Hello,

We're a young company building gravity rides through woodland. The rider hangs in a harness under a pipe rail and glides downhill. We need the trolley that runs on the rail and carries the rider. The first ten must be under test riders this spring. After that we expect to need 40 a year.

The rail is 2 inch pipe, 60.3 mm outside. It hangs from a flat steel fin, 8 mm thick, welded along its top with 6 mm fillets. The fin is unbroken and clear for 100 mm above the pipe. Trolleys go on at an open end. Straights reach 45 km/h. Bends have a radius of 2 m or more. Level ones are taken at up to 4 m/s, and faster ones are banked so that the rider's pull leans no further than it does there.

Riders weigh up to 120 kg and can pull 3 g. They must swing freely to the side in bends. The harness hangs by two straps, each on a 14 mm clevis pin to ISO 2341, at least 350 mm apart to clear the helmet. If one strap lets go, the other must still carry the rider at 3 g, and the trolley must stay on the rail.

Staff carry the trolleys back uphill, so please stay under 13 kg. Keep within 320 mm along the rail. Anywhere in the swing, stay within 550 mm across and 320 mm below the pipe's centre. We'll bolt our own bumpers to both ends with M6 screws.

The track is outdoors, with dew, dust and a wet rail. Our staff must be able to change worn wheels with hand tools.

This is a mid-priced product: sound, but not a showpiece. Our maker is a general job shop with lathes, welding, sheet metal, printing, milling and grinding. It buys in castings, mouldings, coatings and standard parts.

Regards

**Design reasoning**

**What the rider does to the trolley**

A 120 kg rider at 3 g pulls with 3.5 kN. In a level bend of 2 m at 4 m/s the pull leans by atan(8 / 9.81) = 39 degrees at the rail's radius, and further for a rider who hangs outside it, so the swing must exceed that.

There are three load cases:
- a straight pull of 3.5 kN
- the same pull at the end of the swing, taken as 45 degrees
- 3.5 kN on one strap only, straight away from the rail, after the other has gone

The third sizes most of the trolley. I draw it upside down, standing on its load wheels, so "up" in the drawing is down on the track.

**Wheels around a pipe with a fin**

The fin occupies the crown, so the load wheels must run on the pipe's shoulders. Steeper wheels would carry less each. But at 30 degrees from the vertical, a wheel 32 wide would cut into the fin. At 45 degrees its rounded edge stands 8.9 mm from the middle and clears the fin by 4.9. The cost is a higher wheel load: 3.5 / (4 × cos 45°) = 1.24 kN on the straight.

Four load wheels of 75 mm run 172 apart along the rail. Four guide wheels of 62 mm lie under the pipe with 0.85 mm of clearance, and keep the trolley from lifting. They sit within 5 mm of the load wheels lengthwise, so a bend hardly changes that gap.

**Stopping the body from rolling round the pipe**

One option is to let the whole body roll with the rider and save a hinge. With 5 mm between wheel and fin, it could never reach 39 degrees. So two more 62 mm wheels run on the fin, 0.5 mm clear on each side, and the rider swings on a separate pivot.

In a 2 m bend the fin bows 86² / (2 × 2000) = 1.85 mm between the load wheels. The body then rolls by (1.85 − 0.5) / 59, or 1.3 degrees. The slot in the end plates is 14 wide for this and flares to 22.

**The lost strap**

The spreader's eyes are 415 apart, on a line 69 from the pivot. With one strap gone, the bar swings until it meets the body at 43.5 degrees. The moment is 3.5 kN × (207.5 cos 43.5° − 69 sin 43.5°) = 361 N m. It puts 361 / 0.059 = 6.1 kN on one fin roller and (6.1 + 3.5) × 0.707 / 2 = 3.4 kN on a load wheel.

A fin roller on a pin held at one end would see 6.1 kN × 15 mm = 92 N m where the pin leaves its plate, or 277 MPa, and would twist that plate. So the pin is held on both sides of the wheel, by a shelf and a bridge. Bending falls to about 110 MPa.

Rubber pads in the bar's edge take the blow. They meet an outer beam with 361 / 0.116 = 3.1 kN.

**Load axles**

There is no room for a cheek between wheel and fin, so the load wheels overhang. A fixed stub with bearings in the wheel would load its bearings less, but every tread change would then take new or re-pressed bearings. I choose a turning 20 mm shaft in two 6004 bearings, 70.3 apart, with a keyed wheel held by one M8 screw.

The inner bearing carries 3.4 × 91.8 / 70.3 = 4.4 kN, against a static rating of about 5. The weakest section is the inner circlip groove, 19 mm across: 67 N m gives 99 MPa before the notch is counted. That calls for tempered 420 stainless, and for a fatigue sum at the notch, as the shaft turns under load.

**A frame that needs no setting**

Two 8 mm end plates of 6061-T6 stand 67.5 apart. Beams, guide cheeks, shelves and bridges fit slots in them with 0.1 mm of play at the loaded flanks. The slots place the wheels and take the loads. Twelve M4 and four M5 tie rods only hold the frame together.

A weldment would soften this alloy and pull the seats out of line. A casting would need a pattern before the first ten trolleys.

With one strap gone, the two load wheels on one side push outward with 6.8 kN. The end plates are weakest at the cheeks' slots, which leave 11 mm of metal towards the pipe and 17 mm outside. There each plate bends under 6.8 × 69 / 2 = 235 N m. With tension added, that is roughly 80 MPa.

Each pair of beams carries two axles. Outer and inner beam are one part, turned over. Dowels in the spacers line up the bearing seats. The beam ends have windows for M6 nuts, for the bumpers.

**Spreader and pivot**

A bar milled from solid would need deep slots for the straps. Four layers of 8 mm plate do it by outline alone. The two cores stop short of the tips, which leaves forks 16 wide with 16 mm eyes for the clevis pins. The inner edges are chamfered to spare the straps. Lightening holes leave chords about 9.5 deep. On one eye these see about 475 N m / 63 mm = 7.5 kN, or roughly 30 MPa with the axial pull, before local bending round the holes.

Two posts hang the bar on flanged PTFE-lined bushes. These turn on a ground sleeve round a 12 mm pin. The nuts clamp the end plates on the sleeve, so they can be tight while the spreader stays free. Friction is about 3.5 kN × 0.1 × 9 mm = 3 N m.

**Making forty a year**

Nothing needs a mould or a pattern. End plates and cheeks are laser-cut, then milled where they locate something. The end plates' slots have round corner reliefs, so that square parts seat. Beams are milled with both bearing seats in one set-up. Blocks come from flat bar. Shafts, pins and the pivot sleeve are turned, and ground where bearings or bushes run. Aluminium is anodised and stainless passivated. The pads are cut from 8 mm EPDM sheet.

The wheels are bought, with polyurethane treads of 95 Shore A on aluminium centres. So are the bearings, bushes, circlips, keys and fasteners. Gravity drives the trolley, so there are no cables.

**Building and servicing**

Wheels, axles, beam pairs, forks and spreader are built on the bench. Beams, forks and bridges go into one end plate, and the other slides over them. The tie rods go in, then spreader and pivot pin, then the shelves with their fin rollers, then the guide wheels. The load axles come last.

For service the trolley comes off the rail. A load wheel leaves after one screw, a guide wheel after one shoulder screw and its nut, and a fin roller after the four screws of its shelf.

**Check against the brief**

The strengthening called for below is not in the model yet: it still has the fin rollers, load axles and other parts as sized above.

- 120 kg at 3 g: the metal parts worked out above hold a steady load, even on one strap if it pulls straight away from the rail: the end plates see 80 MPa against about 240 at yield, and the roller pins 110 against some 345 for annealed 420. The load axles' fatigue is still to be worked out. The treads are to be tested, since 3 g exceeds what such wheels carry all day.
- One strap lost: at 3 g this holds by calculation only while the pull is straight away from the rail. The thinnest margin is then in the load axles' inner bearings, 4.4 kN against about 5 at rest. A fin roller takes 6.1 kN on bearings good for 7.5. Missed if 3 g leans 39 degrees towards the lost strap: the lever about the pipe grows from 103 to 245 mm, which puts 14.5 kN on a fin roller and (14.5 + 2.2 + 2.7) × 0.707 / 2 = 6.9 kN on a load wheel, and (14.5 + 2.2 − 2.7) × 0.707 / 2 = 4.9 kN on a guide wheel. Before anyone rides, the fin rollers and load axles, with their bearings, must be sized for these loads, raised for any lean beyond 39 degrees, the guide wheels, frame, spreader and pads worked out again, and the trolley proof-loaded. That will cost mass, of which 1.5 kg is left. Treads and pads are to be proof-loaded.
- Staying on the rail: the 14 mm slot can't pass a 60.3 mm pipe while the frame holds. For one strap lost and a leaning pull, the frame's strength is still to be shown.
- Swing: not shown. It is 43.5 degrees against 39 at the rail's radius, or about 42 if the body's roll counts against it. But at 4 m/s the pull leans 42 degrees once the rider's weight is 9.81 × tan 42° / 2² − 2 = 0.21 m outside the rail, so about 0.3 m below the pivot. If the harness hangs it lower, which the buyer must tell us, pivot and outer beams must be moved to allow more swing. On a sudden entry the rider can swing past the steady angle and touch the pads, which is to be tested.
- 45 km/h: the small wheels turn at 3,850 rpm, which the bearings allow, being listed for over 10,000. Tread heating is to be tested.
- Straps: met, 415 apart against 350. The fork takes the clevis pin, but a small oval karabiner would jam.
- Mass: an estimated 11.5 kg as drawn, which is within the limit of 13. It must be worked out again with the stronger fin rollers and load axles.
- Length: met, 286 mm of 320.
- Swept width: met, 473 mm of 550.
- Depth: met, 280 mm of 320 below the pipe's centre at full swing.
- Bumpers: met, two M6 places in each beam end.
- Wheel changes: met, with hand tools. Spare guide wheels and fin rollers are supplied with their bearings fitted, and the guide wheels also with the sleeves that are bonded into them.
- Outdoors: the frame resists corrosion. The bearings have contact seals, at the cost of a little drag, since shields stop dust better than water. The seals begin about 24.6 mm across on the load bearings and 19.4 on the others. So the load shafts' collars step down to 24 there, and the shims, bearing spacers and sleeve flanges are 19.2. Only the circlips' lugs reach over the seals, which stand about 0.4 back from the rings' faces. This gap is to be checked on the bearings bought. The bearings' life on a wet rail is to be tested, and so is that of the pivot bushes, whose steel is only tin-plated.
- Cost: not costed. Quotes for made and bought parts must show whether it is mid-priced.
- First ten this spring: not shown. The strengthening and proof load come first, and lead times are to be asked.

design.py (build123d, millimetres) builds the pieces and their assembly, and ends with product, the parts list, where each made piece names the folder of its shop programs. Its other words: bodies: what moves as one, the first standing still; joins: how the copies of a body hold; joints: a tree, each at 0 in the pose drawn; holds_by: the pair that keeps a setting, or hand, or load; stops: copies that meet at the end of a range; order: each copy with the way it comes from, and how far; show: about six seconds of the product at work; yearly: how many are made in a year; spec: the ratings, loads, sizes and flows of such a product; tools: tool points with their payload. Part 1 of 2:

FILE: design.py
"""Pipe-rail trolley with a swinging spreader, lying upside down on its load wheels.

Each side of the body leans at 45 degrees. Its sizes are taken from the rail's centre:
A runs down and outward, toward the load axles; B runs up and outward, toward the guide axles.
"""

import math

from build123d import *


# Rail: 2 inch pipe (ASME B36.10, 60.3 outside) with an unbroken flat fin at least 100 high on 6 mm fillet welds.
# Its bends have 2 m radius or more, and are banked so that the rider's pull stays within the swing: a level bend takes 1.4 g, or 4.3 m/s at 2 m.
RAIL_D = 60.3
FIN_T = 8
LEAN = 45
SLANT = math.cos(math.radians(LEAN))

# Holes and edges
CLEAR = {4: 4.5, 5: 5.5, 6: 6.6, 8: 9}
TAP_DRILL = {5: 4.2, 8: 6.8}
PITCH = {4: 0.7, 5: 0.8, 6: 1, 8: 1.25, 12: 1.75}
SCREW = 5  # all button heads are M5; those in tapped holes take thread locker and 4 N m
TAP_DEPTH = 14
DRILL_DEPTH = 18
LEAD_IN = 0.5
THREAD_LEAD = 1.2
FIT_PLAY = 0.1  # between the milled flanks of slots and what they carry: these place the wheels and take their loads, and nothing is set by hand
SLOT_PLAY = 0.4  # at faces that carry nothing, and across raw plate
RELIEF_D, RELIEF_IN = 4.4, 1.4  # round reliefs in the corners of slots and tabs, and how far their centres lie from each flank

# Bearings, with contact seals and greased for life: bore, outside, width, outside of the inner ring where the seals begin
LOAD_BEARING = (20, 42, 12, 24.6)  # ISO 15, 6004
GUIDE_BEARING = (15, 35, 11, 19.4)  # ISO 15, 6202
RING_EDGE = 0.6
# No bearing has both rings tight, so each keeps its clearance. The load bearings' sliding rings take removable retaining compound, against creep.
RING_FIT, SLIDE_PLAY = 0.01, 0.02
LOAD_SEAT_D, JOURNAL_D, SHAFT_D = LOAD_BEARING[1] + SLIDE_PLAY, LOAD_BEARING[0] + RING_FIT, LOAD_BEARING[0] - SLIDE_PLAY  # H7, k5, g6
GUIDE_SEAT_D, WHEEL_PIN_D = GUIDE_BEARING[1] - RING_FIT, GUIDE_BEARING[0] - SLIDE_PLAY  # M7, g6

# Wheels, bought: polyurethane of 95 Shore A, cast on a blasted and primed aluminium centre and ground true.
# At 3 g a load tread gives 8% of its thickness on the straight and 13% at the end of the swing, where a fin roller's gives 9%.
TYRE_EDGE = 1.5
LOAD_D, LOAD_W, LOAD_HUB_D = 75, 32, 50
LOAD_A = (RAIL_D + LOAD_D) / 2
LOAD_B = -2.5  # middle of the tread
LOAD_Y = 86
HUB_L, HUB_RECESS_D, HUB_EDGE = 28, 34, 0.8
GUIDE_D, GUIDE_W, GUIDE_HUB_D = 62, 28, 40
GUIDE_B = 62  # leaves 0.85 between tread and rail; the guide wheels touch only in humps and bends
GUIDE_Y = 81
GUIDE_HUB_BORE = 30
GUIDE_SEAT_L = GUIDE_BEARING[2] + 0.1  # deeper than the bearing, so that the axle's nut loads the spacer and not the balls
TUBE_EDGE = 0.3
SPACER_D, SPACER_BORE = 19.2, 15.5
SPACER_L = GUIDE_W - 2 * GUIDE_BEARING[2]
SHIM_D, SHIM_T = 19.2, 1  # turned, since a ring to DIN 988 is 21 across and would reach over the seals
ROLLER_X = (FIN_T + 1 + GUIDE_D) / 2
ROLLER_DROP = 59  # middle of the fin rollers below the rail's centre
RAIL_Z = (LOAD_A + LOAD_D / 2 + LOAD_W / 2 - LOAD_B - 2 * TYRE_EDGE) * SLANT + TYRE_EDGE

# End plates
PLATE_T = 8
BODY_L = 67.5  # clear between the end plates
BODY_FACE = BODY_L / 2 + PLATE_T
PLATE_TOP = 95
PLATE_A = 110
PLATE_FOOT = 86
CHANNEL_D = 72
FIN_SLOT = 14
FIN_FLARE = 4  # from the rollers' top down to the foot, for the body's roll as the tyres give
WELD_RELIEF = 6  # radius at the slot's mouth, which clears the fin's welds

# Beams and their spacers
BEAM_L, BEAM_W, BEAM_T = 286, 53, 13
BEAM_MID_W = 66
INNER_B = 15.5  # the inner beam's face toward the wheel
BEAM_GAP = 56
OUTER_B = INNER_B + 2 * BEAM_T + BEAM_GAP  # the outer beam's outside
LIP_D = 37
BEAM_SCREW_A = 27.5
BEAM_SCREW_Y = (-26, -13, 13, 26)
WINDOW_W, WINDOW_L, WINDOW_A, WINDOW_END = 10.5, 16, 17.5, 10
WINDOW_R = 1.5
BLOCK_T = 16
BLOCK_A = (BEAM_MID_W - BLOCK_T) / 2
BLOCK_B = INNER_B + BEAM_T + BEAM_GAP / 2
BEAM_TIE, BEAM_TIE_L, BEAM_TIE_A = 4, 104, 21
BEAM_TIE_B = (-20, 0, 20)
# A dowel in each face of each spacer holds the bearing seats of a pair of beams in line, within 0.1
DOWEL_D, DOWEL_L, DOWEL_IN_BLOCK, DOWEL_IN_BEAM = 5, 16, 9, 8  # ISO 2338; the depths are those of the reamed holes
REAM_STOCK, REAM_RUN_OUT = 0.2, 1.5

# Guide forks
FORK_GAP, FORK_PLAY = 30, 0.2  # a wheel goes in with this play, which its axle's nut takes up
FORK_OUT = FORK_GAP / 2 + PLATE_T
CHEEK_L, CHEEK_W, CHEEK_CORNER = 196, 36, 10
CHEEK_TOP = 89
CHEEK_LEAD = 1  # at the fork's mouth
FORK_BLOCK_H = 20
FORK_SCREW_B = 77
FORK_SCREW_Y = (-25.5, 0, 25.5)
FORK_TIE, FORK_TIE_L, FORK_TIE_A, FORK_TIE_B = 5, 102, 10.5, 84  # a rod that is flush with one nut still clears the tread at its other end
AXLE_D, AXLE_L, AXLE_M, AXLE_THREAD, AXLE_NECK = 10, 45, 8, 13, 2.8  # shoulder screw to ISO 7379
AXLE_SLEEVE_BORE, AXLE_SLEEVE_L = 10.2, 13
FLANGE_T = (FORK_GAP - FORK_PLAY - GUIDE_W) / 2

# Fin rollers: each pin lies in double shear, between a shelf below and a bridge above, whose tabs fit the end plates
SHELF_W, BRIDGE_W, SHELF_T, SHELF_TAB = 42, 26, 10, 14
SHELF_L = BODY_L - FIT_PLAY
SHELF_TOP = ROLLER_DROP + GUIDE_W / 2 + SHIM_T
ROLLER_GAP = GUIDE_W + 2 * SHIM_T + 0.3
SHELF_SCREW_X = 14  # lets a hexagon key pass the red wheel
PIN_HEAD_D, PIN_HEAD_T = 22, 3
PIN_RECESS_D = 23
PIN_SEAT_D, BRIDGE_BORE = GUIDE_BEARING[0] + 0.04, GUIDE_BEARING[0] + SLIDE_PLAY
PIN_L, PIN_LEAD = 2 * SHELF_T + ROLLER_GAP, 1

# Load shafts, measured along B: the wheel sits on the full diameter, and is drawn against a collar beside the inner bearing
SHAFT_FLOAT = 0.3  # between the lips of a pair of beams: takes up the tolerances of beams and spacers
SHAFT_END = OUTER_B + SHAFT_FLOAT + 3.5
COLLAR_D, COLLAR_B = 27, LOAD_B + HUB_L / 2
COLLAR_STEP_D, COLLAR_STEP = 24, 1  # toward the inner bearing, to clear its seal
UNDERCUT_D, UNDERCUT_R = 19.2, 1  # on both sides of the collar
HUB_END = LOAD_B - HUB_L / 2
SHAFT_TIP = HUB_END + 0.5
HUB_SCREW, HUB_SCREW_L, HUB_TAP_DEPTH, HUB_DRILL_DEPTH = 8, 20, 17, 22  # takes thread locker and 20 N m
HUB_WASHER_D, HUB_WASHER_T = 28, 5
CLIP_T, CLIP_GROOVE_D, CLIP_GROOVE_W = 1.2, 19, 1.3  # DIN 471, 20 x 1.2
CLIP_B = (INNER_B + LOAD_BEARING[2], OUTER_B + SHAFT_FLOAT)
KEY_W, KEY_L, KEY_IN_SHAFT, KEY_IN_HUB = 6, 14, 3.5, 2.8  # DIN 6885

# Pivot: the pin's nuts clamp the end plates on a sleeve, and the spreader swings on the sleeve
PIVOT_RISE = 69  # above the rail's centre
PIVOT_Z = RAIL_Z + PIVOT_RISE
NUT_M, PIVOT_L = 12, 148
PIVOT_THREAD_L = 28
PIVOT_BORE = 12.2
BOSS_D, BOSS_L = 32, 8
BOSS_WASHER_T, BOSS_WASHER_BORE = 1.5, 12.5
BUSH_BORE, BUSH_OD, BUSH_L, BUSH_FLANGE, BUSH_WALL = 18, 20, 12, 26, 1  # ISO 3547
PIVOT_SLEEVE_D = BUSH_BORE - 0.04
THRUST_D, THRUST_T = 25, 1.5  # DIN 988, picked from 0.5 to 2 thick to leave the spreader 0.2 to 0.6 of end play

# Spreader, measured from the pivot
BAR_BASE = 51
TIP_R = 18
EYE_X, EYE_D = 207.5, 16  # for a 14 mm clevis pin to ISO 2341, which carries the strap in the fork; too deep a fork for a small oval karabiner
EYE_Y = BAR_BASE + TIP_R
BOLT, BOLT_L, BOLT_PITCH = 6, 75, 31
BOLT_Y = [59 + k * BOLT_PITCH for k in range(3)]
APEX_R = 10
ROOT_R = 21
NECK_FILLET = 10
NECK_BORE = 19
HOLE_FLOOR = 60.5
LIGHTENING = ((37.5, 53), (88.5, 42), (130, 33), (163.5, 26))  # place and diameter
BASE_SCREW_X, SLOPE_SCREW_X, SCREW_MARGIN = (64, 110, 180), (70, 115, 180), 5
CORE_END = 186
CORE_LAND_R = 6.5  # round each screw, into the core's window
STRAP_CHAMFER, STRAP_RUN_OUT = 1, 5
POST_T, POST_WAIST = 15, 95
BAR_FACE = 2 * PLATE_T
POST_FACE = BAR_FACE + POST_T

# Swing buffers: rubber pads under the bar, dovetailed into its cores. They land flat on an outer beam, between its screw heads,
# and can give 2.3 before metal meets; the rated load on one eye takes about half of that.
SWING = 43.5
BUFFER_X, BUFFER_FEET_X = (94, 141), (99, 136)
FOOT_NECK, FOOT_W, FOOT_H, FOOT_R = 6, 10, 4, 1.5

# Plain washers: bore, outside, thickness
WASHERS = {6: (6.4, 18, 1.6), 8: (8.4, 16, 1.6)}
# Hexagon heads to ISO 4017: across flats, height
BOLT_HEADS = {6: (10, 4), 8: (13, 5.3)}
# Nylon-insert nuts: across flats, height of the hexagon, whole height
NUTS = {4: (7, 3.2, 5), 5: (8, 4.7, 6.2), 6: (10, 5.2, 7), 8: (13, 6.8, 9.2), 12: (18, 10.8, 14.4)}

UP = (Align.CENTER, Align.CENTER, Align.MIN)
DOWN = (Align.CENTER, Align.CENTER, Align.MAX)


def across(a, b):
    """A place on the leaning side, as width and height from the rail's centre."""
    return (a + b) * SLANT, (b - a) * SLANT


def both(points):
    """These points and their mirror images."""
    return [(side * x, y) for side in (1, -1) for x, y in points]


def tangent(c1, r1, c2, r2):
    """The ends of the line that touches two circles, on the left of the way from the first to the second."""
    way = math.atan2(c2[1] - c1[1], c2[0] - c1[0]) + math.acos((r1 - r2) / math.dist(c1, c2))
    return [(c[0] + r * math.cos(way), c[1] + r * math.sin(way)) for c, r in ((c1, r1), (c2, r2))]


def height_on(line, x):
    (x0, y0), (x1, y1) = line
    return y0 + (x - x0) * (y1 - y0) / (x1 - x0)


def section(points):
    """Half the section of a turned piece, from (radius, height) corners."""
    with BuildSketch(Plane.XZ) as half:
        Polygon(*points, align=None)
    return half.sketch


def circles(part, d, *heights):
    """The circular edges of that diameter at those heights."""
    return [e for e in part.edges().filter_by(GeomType.CIRCLE) if abs(2 * e.radius - d) < 1e-3 and any(abs(e.arc_center.Z - z) < 1e-3 for z in heights)]


def blind_hole(d, depth, drill, drill_depth):
    """Down from z = 0: the tapped or reamed length, the drill's hole below it and the drill's point."""
    point = drill_depth + drill / 2 / math.tan(math.radians(59))
    return Solid.revolve(section([(0, 0), (d / 2, 0), (d / 2, -depth), (drill / 2, -depth), (drill / 2, -drill_depth), (0, -point)]).face(), 360, Axis.Z)


def tapped_hole():
    return blind_hole(SCREW, TAP_DEPTH, TAP_DRILL[SCREW], DRILL_DEPTH)


def dowel_hole(d, depth):
    return blind_hole(d, depth, DOWEL_D - REAM_STOCK, depth + REAM_RUN_OUT)


def window(width, height, relief_in=(RELIEF_IN, RELIEF_IN)):
    """A slot that takes a square bar and yet has no sharp corner."""
    with BuildSketch() as slot:
        Rectangle(width, height)
        with GridLocations(width - 2 * relief_in[0], height - 2 * relief_in[1], 2, 2):
            Circle(RELIEF_D / 2)
    return slot.sketch


def tabbed_outline(length, width):
    """A plate that lies between the end plates, with a tab in each."""
    with BuildSketch() as outline:
        Rectangle(2 * BODY_FACE, SHELF_TAB)
        chamfer(outline.vertices(), 2 * LEAD_IN)
        Rectangle(length, width)
        with GridLocations(length + 2 * RELIEF_IN, SHELF_TAB + 2 * RELIEF_IN, 2, 2):
            Circle(RELIEF_D / 2, mode=Mode.SUBTRACT)
    return outline.sketch


# Holes that the programs and the assembly share
PLATE_BEAM_TIES = both([across(LOAD_A + side * BEAM_TIE_A, BLOCK_B + b) for side in (-1, 1) for b in BEAM_TIE_B])
PLATE_FORK_TIES = both([across(side * FORK_TIE_A, FORK_TIE_B) for side in (-1, 1)])
PLATE_SHELF_SCREWS = both([(ROLLER_X + side * SHELF_SCREW_X, -SHELF_TOP - SHELF_T / 2) for side in (-1, 1)])
BEAM_SCREWS = [(y, side * BEAM_SCREW_A) for side in (-1, 1) for y in BEAM_SCREW_Y]
BEAM_DOWELS = [(0, side * BEAM_SCREW_A) for side in (1, -1)]
BEAM_SEATS = both([(LOAD_Y, 0)])
BEAM_WINDOWS = both([(BEAM_L / 2 - WINDOW_END - WINDOW_L / 2, side * WINDOW_A) for side in (-1, 1)])
CHEEK_AXLES = both([(GUIDE_Y, 0)])
CHEEK_SCREWS = [(y, FORK_SCREW_B - GUIDE_B) for y in FORK_SCREW_Y]
BAR_BOLTS = [(0, y) for y in BOLT_Y]
BAR_EYES = both([(EYE_X, EYE_Y)])
BAR_HOLES = [((x, HOLE_FLOOR + d / 2), d / 2) for x, d in LIGHTENING]
BAR_TOP = tangent((0, BOLT_Y[-1]), APEX_R, (EYE_X, EYE_Y), TIP_R)
SCREW_LINE = tangent((0, BOLT_Y[-1]), APEX_R - SCREW_MARGIN, (EYE_X, EYE_Y), TIP_R - SCREW_MARGIN)
BAR_SCREWS = both([(x, BAR_BASE + SCREW_MARGIN) for x in BASE_SCREW_X] + [(x, round(height_on(SCREW_LINE, x), 1)) for x in SLOPE_SCREW_X])
BLOCK_SCREW_Z = BLOCK_T / 2 + BEAM_SCREW_A - BLOCK_A
BLOCK_TIE_Z = BLOCK_T / 2 + BEAM_TIE_A - BLOCK_A
FORK_BLOCK_B = CHEEK_TOP - FORK_BLOCK_H


# ---- Body


def make_end_plate():
    with BuildPart() as plate:
        with BuildSketch() as outline:
            corner, foot = OUTER_B / SLANT - PLATE_TOP, PLATE_A / SLANT - PLATE_FOOT
            Polygon((0, -PLATE_FOOT), (foot, -PLATE_FOOT), across(PLATE_A, OUTER_B), (corner, PLATE_TOP), (0, PLATE_TOP), align=None)
            with Locations(across(LOAD_A, INNER_B + BEAM_T / 2)):
                add(window(BEAM_W + FIT_PLAY, BEAM_T + FIT_PLAY), rotation=-LEAN, mode=Mode.SUBTRACT)  # window for the inner beam
            with Locations(across(LOAD_A, OUTER_B)):
                add(window(BEAM_W + FIT_PLAY, 2 * BEAM_T + SLOT_PLAY), rotation=-LEAN, mode=Mode.SUBTRACT)  # notch for the outer beam
            # The cheeks' slots are relieved sideways, which spares the band of metal round the channel
            with Locations(*[across(side * (FORK_GAP - FIT_PLAY + PLATE_T + SLOT_PLAY) / 2, GUIDE_B) for side in (-1, 1)]):
                add(window(PLATE_T + SLOT_PLAY, CHEEK_W + FIT_PLAY, (0, RELIEF_D / 2)), rotation=-LEAN, mode=Mode.SUBTRACT)
            with Locations((ROLLER_X, ROLLER_GAP + SHELF_T / 2 - SHELF_TOP)):
                add(window(SHELF_TAB + FIT_PLAY, SHELF_T + SLOT_PLAY), mode=Mode.SUBTRACT)  # window for the bridge
            with Locations((ROLLER_X, -PLATE_FOOT)):
                add(window(SHELF_TAB + FIT_PLAY, 2 * (PLATE_FOOT - SHELF_TOP)), mode=Mode.SUBTRACT)  # notch for the shelf
            mirror(about=Plane.YZ)
            Circle(CHANNEL_D / 2, mode=Mode.SUBTRACT)
            slot = [(FIN_SLOT / 2, 0), (FIN_SLOT / 2, GUIDE_W / 2 - ROLLER_DROP), (FIN_SLOT / 2 + FIN_FLARE, -PLATE_FOOT)]
            Polygon(*[(-x, y) for x, y in slot], *slot[::-1], align=None, mode=Mode.SUBTRACT)
            fillet(outline.vertices().sort_by_distance((0, 0, 0))[:2], WELD_RELIEF)
        extrude(amount=PLATE_T)
        chamfer([edge for wire in plate.faces().sort_by(Axis.Z)[-1].inner_wires() for edge in wire.edges()], LEAD_IN)
        with Locations(*PLATE_BEAM_TIES):
            Hole(CLEAR[BEAM_TIE] / 2)
        with Locations(*PLATE_FORK_TIES, *PLATE_SHELF_SCREWS):
            Hole(CLEAR[SCREW] / 2)
        with Locations((0, PIVOT_RISE)):
            Hole(PIVOT_BORE / 2)
        chamfer(circles(plate, PIVOT_BORE, PLATE_T), LEAD_IN)
    return plate.part


def make_beam():
    """Outer and inner beam are one piece, turned so that the lips of their bearing seats face each other."""
    with BuildPart() as beam:
        with BuildSketch():
            Rectangle(BEAM_L, BEAM_W)
            Rectangle(BODY_L, BEAM_MID_W)
            with GridLocations(BODY_L, BEAM_W + RELIEF_D, 2, 2):
                Circle(RELIEF_D / 2, mode=Mode.SUBTRACT)  # lets the shoulders seat
            with Locations(*BEAM_WINDOWS):
                RectangleRounded(WINDOW_L, WINDOW_W, WINDOW_R, mode=Mode.SUBTRACT)  # nut windows for a bumper
        extrude(amount=-BEAM_T)
        with Locations(*BEAM_SEATS):
            CounterBoreHole(LIP_D / 2, LOAD_SEAT_D / 2, LOAD_BEARING[2])
        chamfer(circles(beam, LOAD_SEAT_D, 0), LEAD_IN)
        with Locations(*BEAM_SCREWS):
            Hole(CLEAR[SCREW] / 2)
        with Locations(*[Plane((*hole, -BEAM_T), z_dir=(0, 0, -1)) for hole in BEAM_DOWELS]):
            add(dowel_hole(DOWEL_D + SLIDE_PLAY, DOWEL_IN_BEAM), mode=Mode.SUBTRACT)  # blind
        chamfer(circles(beam, DOWEL_D + SLIDE_PLAY, -BEAM_T), TUBE_EDGE)
        for end in (-1, 1):
            with Locations(*[Plane((end * BEAM_L / 2, side * WINDOW_A, -BEAM_T / 2), z_dir=(end, 0, 0)) for side in (-1, 1)]):
                Cylinder(CLEAR[BOLT] / 2, WINDOW_END + WINDOW_R, align=DOWN, mode=Mode.SUBTRACT)
    return beam.part


def make_beam_spacer():
    with BuildPart() as block:
        Box(BODY_L, BEAM_GAP, BLOCK_T, align=UP)
        with Locations(*[Plane((0, b, BLOCK_TIE_Z), z_dir=(1, 0, 0)) for b in BEAM_TIE_B]):
            Hole(CLEAR[BEAM_TIE] / 2)
        with Locations(*[Plane((y, side * BEAM_GAP / 2, BLOCK_SCREW_Z), z_dir=(0, side, 0)) for side in (-1, 1) for y in BEAM_SCREW_Y]):
            add(tapped_hole(), mode=Mode.SUBTRACT)
        with Locations(*[Plane((0, side * BEAM_GAP / 2, BLOCK_SCREW_Z), z_dir=(0, side, 0)) for side in (-1, 1)]):
            add(dowel_hole(DOWEL_D, DOWEL_IN_BLOCK), mode=Mode.SUBTRACT)
    return block.part


def make_guide_cheek():
    """The face at z = 0 looks toward the wheels."""
    with BuildPart() as cheek:
        with BuildSketch() as outline:
            Rectangle(CHEEK_L, CHEEK_W)
            chamfer(outline.vertices(), CHEEK_CORNER)
            Rectangle(BODY_L - SLOT_PLAY, CHEEK_TOP - GUIDE_B, align=(Align.CENTER, Align.MIN))  # the end plates bear on the block
            with Locations(*both([((BODY_L - SLOT_PLAY) / 2, (CHEEK_W + RELIEF_D) / 2)])):
                Circle(RELIEF_D / 2, mode=Mode.SUBTRACT)
        extrude(amount=PLATE_T)
        chamfer([edge for edge in cheek.edges().group_by(Axis.Z)[0] if abs(edge.center().X) > GUIDE_Y], CHEEK_LEAD)
        with Locations(*CHEEK_AXLES):
            Hole(AXLE_D / 2)
        chamfer(circles(cheek, AXLE_D, PLATE_T), LEAD_IN)
        with Locations(*CHEEK_SCREWS):
            Hole(CLEAR[SCREW] / 2)
    return cheek.part


def make_cheek_block():
    with BuildPart() as block:
        Box(BODY_L, FORK_GAP, FORK_BLOCK_H, align=UP)
        with Locations(*[Plane((0, side * FORK_TIE_A, FORK_TIE_B - FORK_BLOCK_B), z_dir=(1, 0, 0)) for side in (-1, 1)]):
            Hole(CLEAR[FORK_TIE] / 2)
        with Locations(*[Plane((y, 0, FORK_SCREW_B - FORK_BLOCK_B), z_dir=(0, 1, 0)) for y in FORK_SCREW_Y]):
            Hole(TAP_DRILL[SCREW] / 2)
        with Locations(*[Plane((y, side * FORK_GAP / 2, FORK_SCREW_B - FORK_BLOCK_B), z_dir=(0, side, 0)) for side in (-1, 1) for y in FORK_SCREW_Y]):
            Cylinder(SCREW / 2, TAP_DEPTH, align=DOWN, mode=Mode.SUBTRACT)  # tapped from both sides
    return block.part


def make_roller_shelf():
    # Carries a fin roller on its face at z = 0. Its tabs take the load; its screws only keep it in
    with BuildPart() as shelf:
        extrude(tabbed_outline(SHELF_L, SHELF_W), amount=SHELF_T)
        with Locations((0, 0, SHELF_T)):
            CounterBoreHole(GUIDE_BEARING[0] / 2, PIN_RECESS_D / 2, PIN_HEAD_T)
        chamfer(circles(shelf, GUIDE_BEARING[0], SHELF_T - PIN_HEAD_T), LEAD_IN)
        with Locations(*[Plane((end * SHELF_L / 2, side * SHELF_SCREW_X, SHELF_T / 2), z_dir=(end, 0, 0)) for end in (-1, 1) for side in (-1, 1)]):
            add(tapped_hole(), mode=Mode.SUBTRACT)
    return shelf.part


def make_roller_bridge():
    # Stays in the frame, and takes the tip of a roller's pin from its upper face
    with BuildPart() as bridge:
        extrude(tabbed_outline(BODY_L - SLOT_PLAY, BRIDGE_W), amount=SHELF_T)
        Hole(BRIDGE_BORE / 2)
        chamfer(circles(bridge, BRIDGE_BORE, SHELF_T), LEAD_IN)
    return bridge.part


def stepped(start, steps):
    """Half the section of a plain shaft, from (diameter, end) steps."""
    starts = [start, *[end for _, end in steps]]
    return section([(0, start), *[(d / 2, z) for (d, end), begin in zip(steps, starts) for z in (begin, end)], (0, starts[-1])])


def make_roller_pin():
    # Pressed into the shelf from below
    with BuildPart() as pin:
        revolve(stepped(0, ((PIN_HEAD_D, PIN_HEAD_T), (PIN_SEAT_D, SHELF_T - LEAD_IN), (WHEEL_PIN_D, PIN_L))), Axis.Z)
        chamfer(circles(pin, PIN_HEAD_D, 0), LEAD_IN)
        chamfer(circles(pin, WHEEL_PIN_D, PIN_L), PIN_LEAD)
    return pin.part


# ---- Wheels


def tread(d, width, hub_d):
    with BuildPart() as tyre:
        Cylinder(d / 2, width)
        fillet(circles(tyre, d, -width / 2, width / 2), TYRE_EDGE)
        Hole(hub_d / 2)
    return tyre.part


def make_load_tyre():
    return tread(LOAD_D, LOAD_W, LOAD_HUB_D)


def make_guide_tyre():
    return tread(GUIDE_D, GUIDE_W, GUIDE_HUB_D)


def make_load_hub():
    with BuildPart() as hub:
        Cylinder(LOAD_HUB_D / 2, LOAD_W)
        with Locations(*[Plane((0, 0, side * LOAD_W / 2), z_dir=(0, 0, side)) for side in (-1, 1)]):
            CounterBoreHole(LOAD_BEARING[0] / 2, HUB_RECESS_D / 2, (LOAD_W - HUB_L) / 2)
        chamfer(circles(hub, LOAD_BEARING[0], -HUB_L / 2, HUB_L / 2), HUB_EDGE)
        Box(LOAD_BEARING[0] / 2 + KEY_IN_HUB, KEY_W, HUB_L, align=(Align.MIN, Align.CENTER, Align.CENTER), mode=Mode.SUBTRACT)
    return hub.part


def make_guide_hub():
    with BuildPart() as hub:
        Cylinder(GUIDE_HUB_D / 2, GUIDE_W)
        with Locations(*[Plane((0, 0, side * GUIDE_W / 2), z_dir=(0, 0, side)) for side in (-1, 1)]):
            CounterBoreHole(GUIDE_HUB_BORE / 2, GUIDE_SEAT_D / 2, GUIDE_SEAT_L)
        chamfer(circles(hub, GUIDE_SEAT_D, -GUIDE_W / 2, GUIDE_W / 2), LEAD_IN)
    return hub.part


def tube(d, bore, length):
    with BuildPart() as piece:
        Cylinder(d / 2, length, align=UP)
        chamfer(circles(piece, d, 0, length), TUBE_EDGE)
        Hole(bore / 2)
    return piece.part


def make_bearing_spacer():
    return tube(SPACER_D, SPACER_BORE, SPACER_L)


def make_shim():
    # One on each side of a fin roller, against the inner ring only
    return tube(SHIM_D, GUIDE_BEARING[0] + 0.06, SHIM_T)


def make_axle_sleeve():
    # One in each bearing of a guide wheel, kept there by retaining compound, so that the wheel goes into its fork as one piece
    with BuildPart() as sleeve:
        Cylinder(WHEEL_PIN_D / 2, AXLE_SLEEVE_L, align=DOWN)
        Cylinder(SHIM_D / 2, FLANGE_T, align=UP)
        chamfer(circles(sleeve, WHEEL_PIN_D, -AXLE_SLEEVE_L), TUBE_EDGE)
        chamfer(circles(sleeve, SHIM_D, FLANGE_T), LEAD_IN)
        Hole(AXLE_SLEEVE_BORE / 2)
    return sleeve.part


def make_hub_washer():
    # Thick enough to stay flat under its screw
    return tube(HUB_WASHER_D, CLEAR[HUB_SCREW], HUB_WASHER_T)


def make_load_shaft():
    """Live axle; z is the place along B. The inner bearing is pressed against the collar; wheel and outer bearing slide on."""
    with BuildPart() as shaft:
        revolve(stepped(SHAFT_TIP, ((SHAFT_D, COLLAR_B), (COLLAR_D, INNER_B - COLLAR_STEP), (COLLAR_STEP_D, INNER_B), (JOURNAL_D, CLIP_B[0]), (SHAFT_D, SHAFT_END))), Axis.Z)
        chamfer(circles(shaft, SHAFT_D, SHAFT_TIP, SHAFT_END), LEAD_IN)
        with Locations((0, 0, COLLAR_B - UNDERCUT_R), (0, 0, INNER_B + UNDERCUT_R)):
            Torus(UNDERCUT_D / 2 + UNDERCUT_R, UNDERCUT_R, mode=Mode.SUBTRACT)
        with BuildSketch(*[Plane.XY.offset(b) for b in CLIP_B]):
            Circle(JOURNAL_D)
            Circle(CLIP_GROOVE_D / 2, mode=Mode.SUBTRACT)
        extrude(amount=CLIP_GROOVE_W, mode=Mode.SUBTRACT)
        with BuildSketch(Plane((LOAD_BEARING[0] / 2 - KEY_IN_SHAFT, 0, LOAD_B), x_dir=(0, 0, 1), z_dir=(1, 0, 0))):
            SlotOverall(KEY_L, KEY_W)
        extrude(amount=KEY_IN_SHAFT, mode=Mode.SUBTRACT)
        with Locations(Plane((0, 0, SHAFT_TIP), z_dir=(0, 0, -1))):
            add(blind_hole(HUB_SCREW, HUB_TAP_DEPTH, TAP_DRILL[HUB_SCREW], HUB_DRILL_DEPTH), mode=Mode.SUBTRACT)
    return shaft.part


# ---- Pivot


def make_pivot_pin():
    """Threaded at both ends, and plain where it lies in the end plates. Its nuts take 25 N m."""
    with BuildPart() as pin:
        Cylinder(NUT_M / 2, PIVOT_L)
        chamfer(circles(pin, NUT_M, -PIVOT_L / 2, PIVOT_L / 2), THREAD_LEAD)
    return pin.part


def make_pivot_sleeve():
    # As long as the frame's spacers
    return tube(PIVOT_SLEEVE_D, PIVOT_BORE, BODY_L)


def make_pivot_boss():
    with BuildPart() as boss:
        Cylinder(BOSS_D / 2, BOSS_L, align=DOWN)
        Hole(PIVOT_BORE / 2)
        chamfer(circles(boss, BOSS_D, 0, -BOSS_L), LEAD_IN)
    return boss.part


def make_boss_washer():
    with BuildPart() as washer:
        Cylinder(BOSS_D / 2, BOSS_WASHER_T, align=UP)
        Hole(BOSS_WASHER_BORE / 2)
    return washer.part


# ---- Spreader


def bar_outline():
    """The outline that the four layers of the spreader share."""
    apex, tip = BAR_TOP
    with BuildSketch() as outline:
        with BuildLine():
            RadiusArc((0, -ROOT_R), (ROOT_R, 0), -ROOT_R)
            FilletPolyline((ROOT_R, 0), (ROOT_R, BAR_BASE), (EYE_X, BAR_BASE), radius=NECK_FILLET)
            ThreePointArc((EYE_X, BAR_BASE), (EYE_X + TIP_R, EYE_Y), tip)
            Line(tip, apex)
            RadiusArc(apex, (0, BOLT_Y[-1] + APEX_R), -APEX_R)
            mirror(about=Plane.YZ)
        make_face()
    return outline.sketch


def strap_edge():
    """Path of the chamfer round a tip: it leaves the edge where the core begins."""
    tip, top = BAR_TOP[1], height_on(BAR_TOP, CORE_END)
    back, off = CORE_END - STRAP_RUN_OUT, 3 * STRAP_CHAMFER
    with BuildLine() as path:
        Polyline((back, BAR_BASE - off), (CORE_END, BAR_BASE), (EYE_X, BAR_BASE))
        ThreePointArc((EYE_X, BAR_BASE), (EYE_X + TIP_R, EYE_Y), tip)
        Polyline(tip, (CORE_END, top), (back, top + off))
    return path.wire()


def strap_chamfer():
    """What the chamfer takes off the inside of one tip, so that it can't cut a strap."""
    path, floor = strap_edge(), Plane.XY.offset(PLATE_T - STRAP_CHAMFER)
    with BuildPart() as cut:
        with BuildSketch(floor):
            with Locations((CORE_END - STRAP_RUN_OUT, EYE_Y)):
                Rectangle(4 * TIP_R, 4 * TIP_R, align=(Align.MIN, Align.CENTER))
        extrude(amount=STRAP_CHAMFER)
        with BuildSketch(floor):
            with BuildLine():
                add(path)
                Polyline(path @ 1, path @ 1 - (TIP_R, 0), path @ 0 - (TIP_R, 0), path @ 0)
            make_face()
        extrude(amount=STRAP_CHAMFER, taper=45, mode=Mode.SUBTRACT)
    return cut.part


def make_spreader_plate():
    """The face at z = 0 lies outside."""
    relief = strap_chamfer()
    with BuildPart() as plate:
        with BuildSketch():
            add(bar_outline())
            for centre, r in BAR_HOLES:
                with Locations(*both([centre])):
                    Circle(r, mode=Mode.SUBTRACT)
            with Locations(*BAR_EYES):
                Circle(EYE_D / 2, mode=Mode.SUBTRACT)
            Circle(NECK_BORE / 2, mode=Mode.SUBTRACT)
        extrude(amount=PLATE_T)
        with Locations(*BAR_SCREWS):
            Hole(CLEAR[SCREW] / 2)
        with Locations(*BAR_BOLTS):
            Hole(CLEAR[BOLT] / 2)
        chamfer(circles(plate, EYE_D, PLATE_T), LEAD_IN)
        add([relief, relief.mirror(Plane.YZ)], mode=Mode.SUBTRACT)
    return plate.part


def core_window():
    """One opening behind the four holes on each side of a spreader plate."""
    (inner, big), *_, (outer, small) = BAR_HOLES
    start, end = tangent(inner, big, outer, small)
    with BuildSketch() as window:
        with BuildLine():
            Line(start, end)
            ThreePointArc(end, (outer[0] + small, outer[1]), (outer[0], HOLE_FLOOR))
            Line((outer[0], HOLE_FLOOR), (inner[0], HOLE_FLOOR))
            ThreePointArc((inner[0], HOLE_FLOOR), (inner[0] - big, inner[1]), start)
        make_face()
        mirror(about=Plane.YZ)
        with Locations(*BAR_SCREWS):
            Circle(CORE_LAND_R, mode=Mode.SUBTRACT)
    return window.sketch


def buffer_feet():
    """The dovetails of one buffer, which reach into a core from its straight edge."""
    with BuildSketch() as feet:
        with Locations(*[(x, BAR_BASE) for x in BUFFER_FEET_X]):
            Polygon((FOOT_NECK / 2, 0), (FOOT_W / 2, FOOT_H), (-FOOT_W / 2, FOOT_H), (-FOOT_NECK / 2, 0), align=None)
        fillet(feet.vertices().group_by(Axis.Y)[-1], FOOT_R)
    return feet.sketch


def make_swing_buffer():
    # Shut in between the spreader's plates. Its face is where the outer beam lies at the end of the swing
    cos, sin = math.cos(math.radians(SWING)), math.sin(math.radians(SWING))
    face = [(x, (OUTER_B / SLANT - PIVOT_RISE - x * (cos - sin)) / (cos + sin)) for x in BUFFER_X]
    with BuildPart() as buffer:
        with BuildSketch() as outline:
            Polygon(*face, *[(x, BAR_BASE) for x in BUFFER_X[::-1]], align=None)
            fillet(outline.vertices().sort_by(Axis.Y)[:2], FOOT_R)
            add(buffer_feet())
        extrude(amount=PLATE_T)
    return buffer.part


def make_spreader_core():
    feet = buffer_feet()
    with BuildPart() as core:
        with BuildSketch():
            add(bar_outline())
            Rectangle(2 * CORE_END, 4 * BOLT_Y[-1], mode=Mode.INTERSECT)  # leaves a fork at each tip
            add(core_window(), mode=Mode.SUBTRACT)
            add([feet, feet.mirror(Plane.YZ)], mode=Mode.SUBTRACT)
            Circle(NECK_BORE / 2, mode=Mode.SUBTRACT)
        extrude(amount=PLATE_T)
        with Locations(*BAR_SCREWS):
            Hole(CLEAR[SCREW] / 2)
        with Locations(*BAR_BOLTS):
            Hole(CLEAR[BOLT] / 2)
    return core.part


def make_post():
    waist, root = tangent((APEX_R, POST_WAIST), 0, (0, 0), ROOT_R)
    with BuildPart() as post:
        with BuildSketch():
            with BuildLine():
                RadiusArc((0, -ROOT_R), root, -ROOT_R)
                Polyline(root, waist, (APEX_R, BOLT_Y[-1]))
                RadiusArc((APEX_R, BOLT_Y[-1]), (0, BOLT_Y[-1] + APEX_R), -APEX_R)
                mirror(about=Plane.YZ)
            make_face()
        extrude(amount=POST_T)
        Hole(BUSH_OD / 2)
        chamfer([edge for edge in circles(post, BUSH_OD, POST_T) if edge.is_closed], BUSH_WALL)
        with Locations(*BAR_BOLTS):
            Hole(CLEAR[BOLT] / 2)
    return post.part


# ---- Standard parts


def make_inner_ring(bore, outside, width, ring):
    with BuildPart() as inner:
        Cylinder(ring / 2, width, align=UP)
        Hole(bore / 2)
        chamfer(circles(inner, bore, 0, width), RING_EDGE)
    return inner.part


def make_outer_ring(bore, outside, width, ring):
    land = outside - (outside - bore) / 4
    with BuildPart() as outer:
        Cylinder(outside / 2, width, align=UP)
        chamfer(circles(outer, outside, 0, width), 0.3)
        with Locations(*[Plane((0, 0, z), z_dir=(0, 0, way)) for z, way in ((0, -1), (width, 1))]):
            CounterBoreHole(ring / 2 + 0.25, land / 2, 0.4)
        with Locations((0, 0, 0.4), (0, 0, width - 0.4)):
            Torus(land / 2 - 1, 0.4, mode=Mode.SUBTRACT)  # the groove round a seal's edge
    return outer.part


def make_button_screw(length):
    """ISO 7380, M5."""
    with BuildPart() as screw:
        with BuildSketch(Plane.XZ):
            with BuildLine():
                Polyline((1.9, 2.75), (0, 2.75), (0, -length), (1.9, -length), (SCREW / 2, 0.6 - length), (SCREW / 2, 0), (4.75, 0), (4.75, 0.4))
                RadiusArc((4.75, 0.4), (1.9, 2.75), -5.5)
            make_face()
        revolve(axis=Axis.Z)
        with BuildSketch(Plane.XY.offset(2.75)):
            RegularPolygon(1.5, 6, major_radius=False)
        extrude(amount=-1.8, mode=Mode.SUBTRACT)
    return screw.part


def hexagon(flats, height):
    """The hexagon of a nut or bolt, with its corners turned off."""
    corner = flats / math.sqrt(3)
    drop = 0.8 * (corner - flats / 2)
    with BuildPart() as head:
        with BuildSketch():
            RegularPolygon(flats / 2, 6, major_radius=False)
        extrude(amount=height)
        revolve(section([(0, 0), (flats / 2, 0), (corner, drop), (corner, height - drop), (flats / 2, height), (0, height)]), Axis.Z, mode=Mode.INTERSECT)
    return head.part


def make_hex_bolt(m, length):
    """ISO 4017."""
    with BuildPart() as bolt:
        add(hexagon(*BOLT_HEADS[m]))
        Cylinder(m / 2, length, align=DOWN)
        chamfer(circles(bolt, m, -length), 0.6)
    return bolt.part


def make_dowel():
    with BuildPart() as dowel:
        Cylinder(DOWEL_D / 2, DOWEL_L, align=UP)
        chamfer(circles(dowel, DOWEL_D, 0, DOWEL_L), LEAD_IN)
    return dowel.part


def make_lock_nut(m):
    flats, body, height = NUTS[m]
    with BuildPart() as nut:
        add(hexagon(flats, body))
        Cylinder(0.47 * flats, height, align=UP)
        fillet(circles(nut, 0.94 * flats, height), 0.1 * flats)
        Hole(m / 2)
    return nut.part


def make_washer(bore, outside, thickness):
    with BuildPart() as washer:
        Cylinder(outside / 2, thickness, align=UP)
        Hole(bore / 2)
    return washer.part


def make_tie_rod(m, length):
    with BuildPart() as rod:
        Cylinder(m / 2, length, align=DOWN)
        chamfer(rod.edges().filter_by(GeomType.CIRCLE), 0.6)
    return rod.part


def make_shoulder_screw():
    """The shoulder ends at z = 0."""
    d = AXLE_D - 0.02
    with BuildPart() as screw:
        Cylinder(d / 2, AXLE_L, align=UP)
        chamfer(circles(screw, d, 0), 0.3)
        with Locations((0, 0, AXLE_L)):
            Cylinder(8, 7, align=UP)
        chamfer(circles(screw, 16, AXLE_L + 7), 0.6)
        with BuildSketch(Plane.XY.offset(AXLE_L + 7)):
            RegularPolygon(2.5, 6, major_radius=False)
        extrude(amount=-4.2, mode=Mode.SUBTRACT)
        Cylinder(3.1, AXLE_NECK, align=DOWN)
        with Locations((0, 0, -AXLE_NECK)):
            Cylinder(AXLE_M / 2, AXLE_THREAD - AXLE_NECK, align=DOWN)
        chamfer(circles(screw, AXLE_M, -AXLE_THREAD), 0.75)
    return screw.part


def make_circlip():
    """DIN 471, as it sits in its groove."""
    inner, back, lug, gap = CLIP_GROOVE_D / 2, 2.6, 4, 3.6
    eye = (gap + lug) / 2
    with BuildPart() as clip:
        with BuildSketch() as flat:
            with Locations((0, 0.2 * back)):
                Circle(inner + 0.8 * back)
            with Locations(*both([(eye, -0.6 * inner)])):
                Rectangle(lug, inner + lug, align=(Align.CENTER, Align.MAX))
            Circle(inner + lug, mode=Mode.INTERSECT)
            Circle(inner, mode=Mode.SUBTRACT)
            Rectangle(gap, inner + 2 * lug, align=(Align.CENTER, Align.MAX), mode=Mode.SUBTRACT)
            fillet(flat.vertices(), 0.4)
            with Locations(*both([(eye, -math.sqrt((inner + lug / 2) ** 2 - eye**2))])):
                Circle(1, mode=Mode.SUBTRACT)
        extrude(amount=CLIP_T)
    return clip.part


def make_key():
    with BuildPart() as key:
        with BuildSketch():
            SlotOverall(KEY_L, KEY_W)
        extrude(amount=KEY_W)
        chamfer(key.edges().group_by(Axis.Z)[0] + key.edges().group_by(Axis.Z)[-1], 0.3)
    return key.part


def make_bush():
    """Wrapped, with a PTFE lining. It is sold oversize and drawn as pressed in; the flange seats at z = 0."""
    with BuildPart() as bush:
        Cylinder(BUSH_OD / 2, BUSH_L - BUSH_WALL, align=DOWN)
        chamfer(circles(bush, BUSH_OD, BUSH_WALL - BUSH_L), 0.3)
        Cylinder(BUSH_FLANGE / 2, BUSH_WALL, align=UP)
        Hole(BUSH_BORE / 2)
        fillet(circles(bush, BUSH_BORE, BUSH_WALL), 0.9 * BUSH_WALL)
    return bush.part


# ---- Places


def up(z):
    return Pos(0, 0, z)

FLIP = Rot(180, 0, 0)
LENGTHWISE = Rot(0, 0, 90)
HALVES = [Rot(0, 0, turn) for turn in (0, 180)]
SIDES = [up(RAIL_Z) * half * Rot(0, LEAN, 0) for half in HALVES]  # x along A, z along B
ENDS = [half * up(RAIL_Z) * Rot(90, 0, 0) for half in HALVES]  # z out of the near end, then of the far end
PIVOTS = [end * Pos(0, PIVOT_RISE) for end in ENDS]
BEAM_PAIRS = [side * Pos(LOAD_A, 0, 0) * LENGTHWISE for side in SIDES]
BEAMS = [pair * face for pair in BEAM_PAIRS for face in (up(OUTER_B), up(INNER_B) * FLIP)]
AXLES = [pair * Pos(*seat) for pair in BEAM_PAIRS for seat in BEAM_SEATS]
FORK_FACES = [side * up(GUIDE_B) * half * Rot(90, -90, 0) for side in SIDES for half in HALVES]  # z out of the upper cheek, then of the lower
GUIDES = [face * Pos(*axle) for face in FORK_FACES[::2] for axle in CHEEK_AXLES]
ROLLERS = [half * Pos(ROLLER_X, 0, RAIL_Z - ROLLER_DROP) for half in HALVES]
WHEELS = GUIDES + ROLLERS
WHEEL_SEATS = [wheel * way * up(SPACER_L / 2) for wheel in WHEELS for way in (Rot(), FLIP)]
GUIDE_SIDES, ROLLER_SIDES = [[wheel * way * up(GUIDE_W / 2) for wheel in wheels for way in (Rot(), FLIP)] for wheels in (GUIDES, ROLLERS)]
SHELVES = [roller * LENGTHWISE * up(ROLLER_DROP - SHELF_TOP) for roller in ROLLERS]

if __name__ == "__main__":
    end_plate, beam, beam_spacer, cheek, cheek_block = make_end_plate(), make_beam(), make_beam_spacer(), make_guide_cheek(), make_cheek_block()
    shelf, bridge, roller_pin = make_roller_shelf(), make_roller_bridge(), make_roller_pin()
    pivot_pin, pivot_sleeve, boss, boss_washer = make_pivot_pin(), make_pivot_sleeve(), make_pivot_boss(), make_boss_washer()
    shaft, load_hub, load_tyre, hub_washer = make_load_shaft(), make_load_hub(), make_load_tyre(), make_hub_washer()
    guide_hub, guide_tyre, bearing_spacer, axle_sleeve = make_guide_hub(), make_guide_tyre(), make_bearing_spacer(), make_axle_sleeve()
    bar_plate, bar_core, post, buffer = make_spreader_plate(), make_spreader_core(), make_post(), make_swing_buffer()
    load_inner, load_outer = make_inner_ring(*LOAD_BEARING), make_outer_ring(*LOAD_BEARING)
    guide_inner, guide_outer = make_inner_ring(*GUIDE_BEARING), make_outer_ring(*GUIDE_BEARING)
    screw = {length: make_button_screw(length) for length in (20, 25, 40)}
    nut = {m: make_lock_nut(m) for m in NUTS}
    washer = {m: make_washer(*sizes) for m, sizes in WASHERS.items()}
    shim, thrust_ring = make_shim(), make_washer(BUSH_BORE + 0.06, THRUST_D, THRUST_T)
    beam_tie, fork_tie = make_tie_rod(BEAM_TIE, BEAM_TIE_L), make_tie_rod(FORK_TIE, FORK_TIE_L)
    bolt, hub_screw = make_hex_bolt(BOLT, BOLT_L), make_hex_bolt(HUB_SCREW, HUB_SCREW_L)
    dowel, axle_screw, circlip, key, bush = make_dowel(), make_shoulder_screw(), make_circlip(), make_key(), make_bush()

    assembly = Compound(children=[
        *[end * up(BODY_FACE) * Rot(0, 180, 0) * end_plate for end in ENDS],  # End plate
        *[place * beam for place in BEAMS],  # Beam
        *[pair * half * Pos(0, BLOCK_A - BLOCK_T / 2, BLOCK_B) * Rot(-90, 0, 0) * beam_spacer for pair in BEAM_PAIRS for half in HALVES],  # Beam spacer
        *[place * Pos(*hole) * screw[25] for place in BEAMS for hole in BEAM_SCREWS],  # Beam screw
        *[pair * Pos(*hole, BLOCK_B) * end * up(BEAM_GAP / 2 - DOWEL_IN_BLOCK) * dowel for pair in BEAM_PAIRS for hole in BEAM_DOWELS for end in (Rot(), FLIP)],  # Beam dowel
        *[face * up(FORK_GAP / 2) * cheek for face in FORK_FACES],  # Guide cheek
        *[side * up(FORK_BLOCK_B) * LENGTHWISE * cheek_block for side in SIDES],  # Cheek block
        *[face * Pos(*hole, FORK_OUT) * screw[20] for face in FORK_FACES for hole in CHEEK_SCREWS],  # Cheek screw
        *[place * FLIP * shelf for place in SHELVES],  # Roller shelf
        *[place * up(ROLLER_GAP + SHELF_T) * FLIP * bridge for place in SHELVES],  # Roller bridge
        *[place * up(-SHELF_T) * roller_pin for place in SHELVES],  # Roller pin
        *[end * Pos(*hole, BODY_FACE) * screw[20] for end in ENDS for hole in PLATE_SHELF_SCREWS],  # Shelf screw
        *[ENDS[0] * Pos(*hole, BEAM_TIE_L / 2) * beam_tie for hole in PLATE_BEAM_TIES],  # Beam tie rod
        *[end * Pos(*hole, BODY_FACE) * nut[BEAM_TIE] for end in ENDS for hole in PLATE_BEAM_TIES],  # Beam tie nut
        *[ENDS[0] * Pos(*hole, FORK_TIE_L / 2) * fork_tie for hole in PLATE_FORK_TIES],  # Fork tie rod
        *[end * Pos(*hole, BODY_FACE) * nut[FORK_TIE] for end in ENDS for hole in PLATE_FORK_TIES],  # Fork tie nut
        PIVOTS[0] * pivot_pin,  # Pivot pin-1
        PIVOTS[0] * up(-BODY_L / 2) * pivot_sleeve,  # Pivot sleeve-1
        *[pivot * up(BODY_L / 2 - THRUST_T) * thrust_ring for pivot in PIVOTS],  # Thrust ring
        *[pivot * up(BODY_FACE) * boss_washer for pivot in PIVOTS],  # Boss washer
        *[pivot * up(BODY_FACE + BOSS_WASHER_T) * FLIP * boss for pivot in PIVOTS],  # Pivot boss
        *[pivot * up(BODY_FACE + BOSS_WASHER_T + BOSS_L) * nut[NUT_M] for pivot in PIVOTS],  # Pivot nut
        *[pivot * up(BAR_FACE) * Rot(0, 180, 0) * bar_plate for pivot in PIVOTS],  # Spreader plate
        *[pivot * bar_core for pivot in PIVOTS],  # Spreader core
        *[pivot * side * buffer for pivot in PIVOTS for side in (Rot(), up(PLATE_T) * Rot(0, 180, 0))],  # Swing buffer
        *[PIVOTS[0] * Pos(*hole, BAR_FACE) * screw[40] for hole in BAR_SCREWS],  # Spreader screw
        *[PIVOTS[1] * Pos(*hole, BAR_FACE) * nut[SCREW] for hole in BAR_SCREWS],  # Spreader nut
        *[pivot * up(BAR_FACE) * post for pivot in PIVOTS],  # Post
        *[pivot * up(POST_FACE) * bush for pivot in PIVOTS],  # Pivot bush
        *[pivot * Pos(*hole, POST_FACE) * washer[BOLT] for pivot in PIVOTS for hole in BAR_BOLTS],  # Post washer
        *[PIVOTS[0] * Pos(*hole, POST_FACE + WASHERS[BOLT][2]) * Rot(0, 0, 30) * bolt for hole in BAR_BOLTS],  # Post bolt
        *[PIVOTS[1] * Pos(*hole, POST_FACE + WASHERS[BOLT][2]) * nut[BOLT] for hole in BAR_BOLTS],  # Post nut
        *[axle * shaft for axle in AXLES],  # Load shaft
        *[axle * up(b - LOAD_BEARING[2]) * load_outer for axle in AXLES for b in CLIP_B],  # Load bearing outer ring
        *[axle * up(b - LOAD_BEARING[2]) * load_inner for axle in AXLES for b in CLIP_B],  # Load bearing inner ring
        *[axle * up(b) * Rot(0, 0, 135) * circlip for axle in AXLES for b in CLIP_B],  # Circlip
        *[axle * Pos(LOAD_BEARING[0] / 2 - KEY_IN_SHAFT, 0, LOAD_B) * Rot(0, 90, 0) * key for axle in AXLES],  # Key
        *[axle * up(LOAD_B) * load_hub for axle in AXLES],  # Load hub
        *[axle * up(LOAD_B) * load_tyre for axle in AXLES],  # Load tyre
        *[axle * up(HUB_END) * FLIP * hub_washer for axle in AXLES],  # Hub washer
        *[axle * up(HUB_END - HUB_WASHER_T) * FLIP * hub_screw for axle in AXLES],  # Hub screw
        *[wheel * guide_hub for wheel in WHEELS],  # Guide hub
        *[wheel * guide_tyre for wheel in WHEELS],  # Guide tyre
        *[seat * guide_outer for seat in WHEEL_SEATS],  # Guide bearing outer ring
        *[seat * guide_inner for seat in WHEEL_SEATS],  # Guide bearing inner ring
        *[wheel * up(-SPACER_L / 2) * bearing_spacer for wheel in WHEELS],  # Bearing spacer
        *[side * shim for side in ROLLER_SIDES],  # Shim
        *[guide * up(FORK_OUT - AXLE_L) * axle_screw for guide in GUIDES],  # Guide axle
        *[side * axle_sleeve for side in GUIDE_SIDES],  # Axle sleeve
        *[guide * FLIP * up(FORK_OUT) * washer[AXLE_M] for guide in GUIDES],  # Axle washer
        *[guide * FLIP * up(FORK_OUT + WASHERS[AXLE_M][2]) * nut[AXLE_M] for guide in GUIDES],  # Axle nut
    ])


# ---- Product


def named(name, *numbers):
    return [f"{name}-{n}" for n in numbers]


def run(name, first, count):
    return named(name, *range(first, first + count))


def way(place, sign=1):
    """The z direction of a place."""
    return [round(sign * v, 6) for v in Plane(place).z_dir]


def put(copies, place=None, sign=1, travel=20):
    """A step of the order: these copies come in along the z of that place."""
    step = {"put": [copies] if isinstance(copies, str) else copies}
    return step if place is None else {**step, "from": way(place, sign), "travel": travel}


def hinge(name, place):
    return {"name": name, "type": "hinge", "on": "body", "moves": name, "at": list(place.position), "axis": way(place)}


def thread(male, m, start, end):
    return {"male": male, "d": m, "pitch": PITCH[m], "from": list(start), "to": list(end)}


def made(folder, material="aluminium 6061-T6", finish="black anodised", **more):
    return {"folder": folder, "material": material, "finish": finish, **more}


def stainless(bought, **more):
    return {"bought": bought, "material": "stainless steel 304", "finish": "stainless steel", **more}


def rings(size, n):
    return [f"{size} bearing outer ring-{n}", f"{size} bearing inner ring-{n}"]


def wheel_part(bought, material, finish, grams):
    return {"bought": bought, "material": material, "finish": finish, "grams": grams}


def blue_wheel(k):
    """A wheel with two bearings and their spacer; a guide wheel also takes its two sleeves."""
    wheel = WHEELS[k - 1]
    sleeves = [put(f"Axle sleeve-{2 * k - 1}", wheel), put(f"Axle sleeve-{2 * k}", wheel, -1)] if k <= len(GUIDES) else []
    return {"group": f"blue wheel {k}", "steps": [
        put([f"Guide hub-{k}", f"Guide tyre-{k}"]),
        put(rings("Guide", 2 * k), wheel, -1), put(f"Bearing spacer-{k}", wheel, 1, 30), put(rings("Guide", 2 * k - 1), wheel), *sleeves]}


def load_axle(k):
    """On the bench a shaft takes its inner bearing, pressed on by the inner ring, and its red wheel."""
    axle = AXLES[k - 1]
    return {"group": f"axle {k}", "steps": [
        put(f"Load shaft-{k}"), put(rings("Load", 2 * k - 1), axle, 1, 90), put(f"Circlip-{2 * k - 1}", axle, 1, 80),
        put(f"Key-{k}", axle * Rot(0, 90, 0), 1, 10), put([f"Load hub-{k}", f"Load tyre-{k}"], axle, -1, 35),
        put(f"Hub washer-{k}", axle, -1, 10), put(f"Hub screw-{k}", axle, -1, 25)]}


def axle_steps(k):
    """Nothing is pressed in the frame: the axle slides in from the rail's side, and the outer bearing over it. The compound sets with the balls unloaded."""
    axle = AXLES[k - 1]
    return [put(f"@axle {k}", axle, -1, 100), put(rings("Load", 2 * k), axle), put(f"Circlip-{2 * k}", axle, 1, 10)]


def side_groups(s):
    """The pair of beams, the guide fork and the fin roller of one side."""
    side, upper, roller = SIDES[s - 1], FORK_FACES[2 * s - 2], ROLLERS[s - 1]
    return [
        *[{"group": f"spacer {n}", "steps": [put(f"Beam spacer-{n}"), put(f"Beam dowel-{2 * n - 1}", side), put(f"Beam dowel-{2 * n}", side, -1)]} for n in (2 * s - 1, 2 * s)],
        {"group": f"beams {s}", "steps": [
            put(f"Beam-{2 * s}"), put([f"@spacer {2 * s - 1}", f"@spacer {2 * s}"], side), put(run("Beam screw", 16 * s - 7, 8), side, -1, 30),
            put(f"Beam-{2 * s - 1}", side), put(run("Beam screw", 16 * s - 15, 8), side, 1, 30)]},
        {"group": f"fork {s}", "steps": [
            put(f"Cheek block-{s}"), put(f"Guide cheek-{2 * s - 1}", upper), put(run("Cheek screw", 6 * s - 5, 3), upper, 1, 25),
            put(f"Guide cheek-{2 * s}", upper, -1), put(run("Cheek screw", 6 * s - 2, 3), upper, -1, 25)]},
        {"group": f"fin roller {s}", "steps": [
            put(f"Roller shelf-{s}"), put(f"Roller pin-{s}", roller, -1, 55), put(f"Shim-{2 * s}", roller, 1, 45),
            put(f"@blue wheel {4 + s}", roller, 1, 45), put(f"Shim-{2 * s - 1}", roller, 1, 15)]}]


def guide_steps(k):
    """A blue wheel goes into its fork from the end."""
    guide = GUIDES[k - 1]
    end = ENDS[guide.position.Y > 0]
    return [put(f"@blue wheel {k}", end, 1, 60), put(f"Guide axle-{k}", guide, 1, 60),
            put(f"Axle washer-{k}", guide, -1, 15), put(f"Axle nut-{k}", guide, -1, 15)]


NEAR, FAR = ENDS
RED_WHEEL = f"polyurethane drive wheel {LOAD_D} x {LOAD_W}, 95 Shore A, aluminium centre, bore {LOAD_BEARING[0]} H7 with keyway DIN 6885"
BLUE_WHEEL = f"polyurethane guide wheel {GUIDE_D} x {GUIDE_W}, 95 Shore A, aluminium centre with two bearing seats {GUIDE_BEARING[1]} x {GUIDE_BEARING[2]}"
RED_BEARING = "deep groove ball bearing 6004-2RS, 20 x 42 x 12, contact seals"
BLUE_BEARING = "deep groove ball bearing 6202-2RS, 15 x 35 x 11, contact seals"
LOADS = [f"load wheel {k}" for k in range(1, 5)]
BLUES = [f"guide wheel {k}" for k in range(1, 5)] + ["fin roller 1", "fin roller 2"]
RIDER_KG, RIDE_NEWTONS = 120, 3500  # one rider at 3 g, pulling the eyes away from the rail, anywhere in the swing
# At the end of the swing, taken as 45 degrees, one fin roller holds the body against rolling, and the other side's wheels bear on the pipe.
SIDE_PULL = RIDE_NEWTONS * SLANT
GUIDE_NEWTONS = SIDE_PULL * PIVOT_RISE / ROLLER_DROP * SLANT / 2
ONE_EYE_MOMENT = RIDE_NEWTONS * (EYE_X * math.cos(math.radians(SWING)) - EYE_Y * math.sin(math.radians(SWING)))
FIN_NEWTONS = ONE_EYE_MOMENT / ROLLER_DROP
LOAD_NEWTONS = (FIN_NEWTONS + RIDE_NEWTONS) * SLANT / 2
TRAVEL = 300


def at_work(stretch, swing):
    """The trolley runs along +y: each wheel turns as the rail or its fin rolls it, and the spreader swings out in a bend."""
    turns = {}
    for name, place, d in zip(LOADS + BLUES, AXLES + WHEELS, [LOAD_D] * 4 + [GUIDE_D] * 6):
        to_rail = Vector(0, place.position.Y, RAIL_Z) - place.position
        turns[name] = round(math.copysign(math.degrees(2 * stretch * TRAVEL / d), -Vector(way(place)).cross(to_rail).Y))
    return {"move": {"swing": swing, **turns}, "seconds": 1.5, "steady": True}


product = {
    "name": "Pipe-rail trolley with swinging spreader",
    "yearly": 40,
    "pieces": {
        "End plate": made("end_plate"),
        "Beam": made("beam"),
        "Beam spacer": made("beam_spacer"),
        "Guide cheek": made("guide_cheek"),
        "Cheek block": made("cheek_block"),
        "Roller shelf": made("roller_shelf"),
        "Roller bridge": made("roller_bridge"),
        "Spreader plate": made("spreader_plate"),
        "Spreader core": made("spreader_core"),
        "Post": made("post"),
        "Pivot boss": made("pivot_boss"),
        "Swing buffer": made("swing_buffer", "rubber EPDM", "black rubber"),
        "Load shaft": made("load_shaft", "stainless steel 420", "stainless steel"),
        "Pivot pin": made("pivot_pin", "stainless steel 420", "stainless steel"),
        "Roller pin": made("roller_pin", "stainless steel 420", "stainless steel"),
        "Hub washer": made("hub_washer", "stainless steel 420", "stainless steel"),
        "Pivot sleeve": made("pivot_sleeve", "stainless steel 303", "stainless steel"),
        "Axle sleeve": made("axle_sleeve", "stainless steel 303", "stainless steel"),
        "Bearing spacer": made("bearing_spacer", "stainless steel 303", "stainless steel"),
        "Shim": made("shim", "stainless steel 303", "stainless steel"),
        "Boss washer": made("boss_washer", "stainless steel 304", "stainless steel"),
        "Load hub": wheel_part(RED_WHEEL, "aluminium 6061-T6", "aluminium", 135),
        "Load tyre": wheel_part(RED_WHEEL, "polyurethane", "#d3202f plastic", 95),
        "Guide hub": wheel_part(BLUE_WHEEL, "aluminium 6061-T6", "aluminium", 26),
        "Guide tyre": wheel_part(BLUE_WHEEL, "polyurethane", "#1c86e0 plastic", 60),
        "Load bearing outer ring": wheel_part(RED_BEARING, "bearing steel", "bright steel", 54),
        "Load bearing inner ring": wheel_part(RED_BEARING, "bearing steel", "bright steel", 15),
        "Guide bearing outer ring": wheel_part(BLUE_BEARING, "bearing steel", "bright steel", 35),
        "Guide bearing inner ring": wheel_part(BLUE_BEARING, "bearing steel", "bright steel", 10),
        "Pivot bush": {"bought": "flanged composite bush 18 x 20 x 12, flange 26", "material": "mild steel strip with sintered bronze and PTFE lining", "finish": "tin-plated steel", "grams": 7},
        "Circlip": {"bought": "shaft circlip DIN 471 20 x 1.2, groove 19 x 1.3", "material": "stainless spring steel 301", "finish": "stainless steel", "grams": 1.3},
        "Key": stainless("parallel key DIN6885 A 6 x 6 x 14", grams=3.6),
        "Thrust ring": stainless("shim ring 18 x 25 x 1.5, DIN 988", grams=2.8),
        "Guide axle": stainless("shoulder screw 10 x 45, M8, ISO 7379", grams=42, threads=[thread(True, AXLE_M, (0, 0, -AXLE_NECK), (0, 0, -AXLE_THREAD))]),
        "Beam screw": stainless("ISO7380 M5x25"),
        "Beam dowel": stainless(f"ISO2338 {DOWEL_D}x{DOWEL_L}"),
        "Cheek screw": stainless("ISO7380 M5x20"),
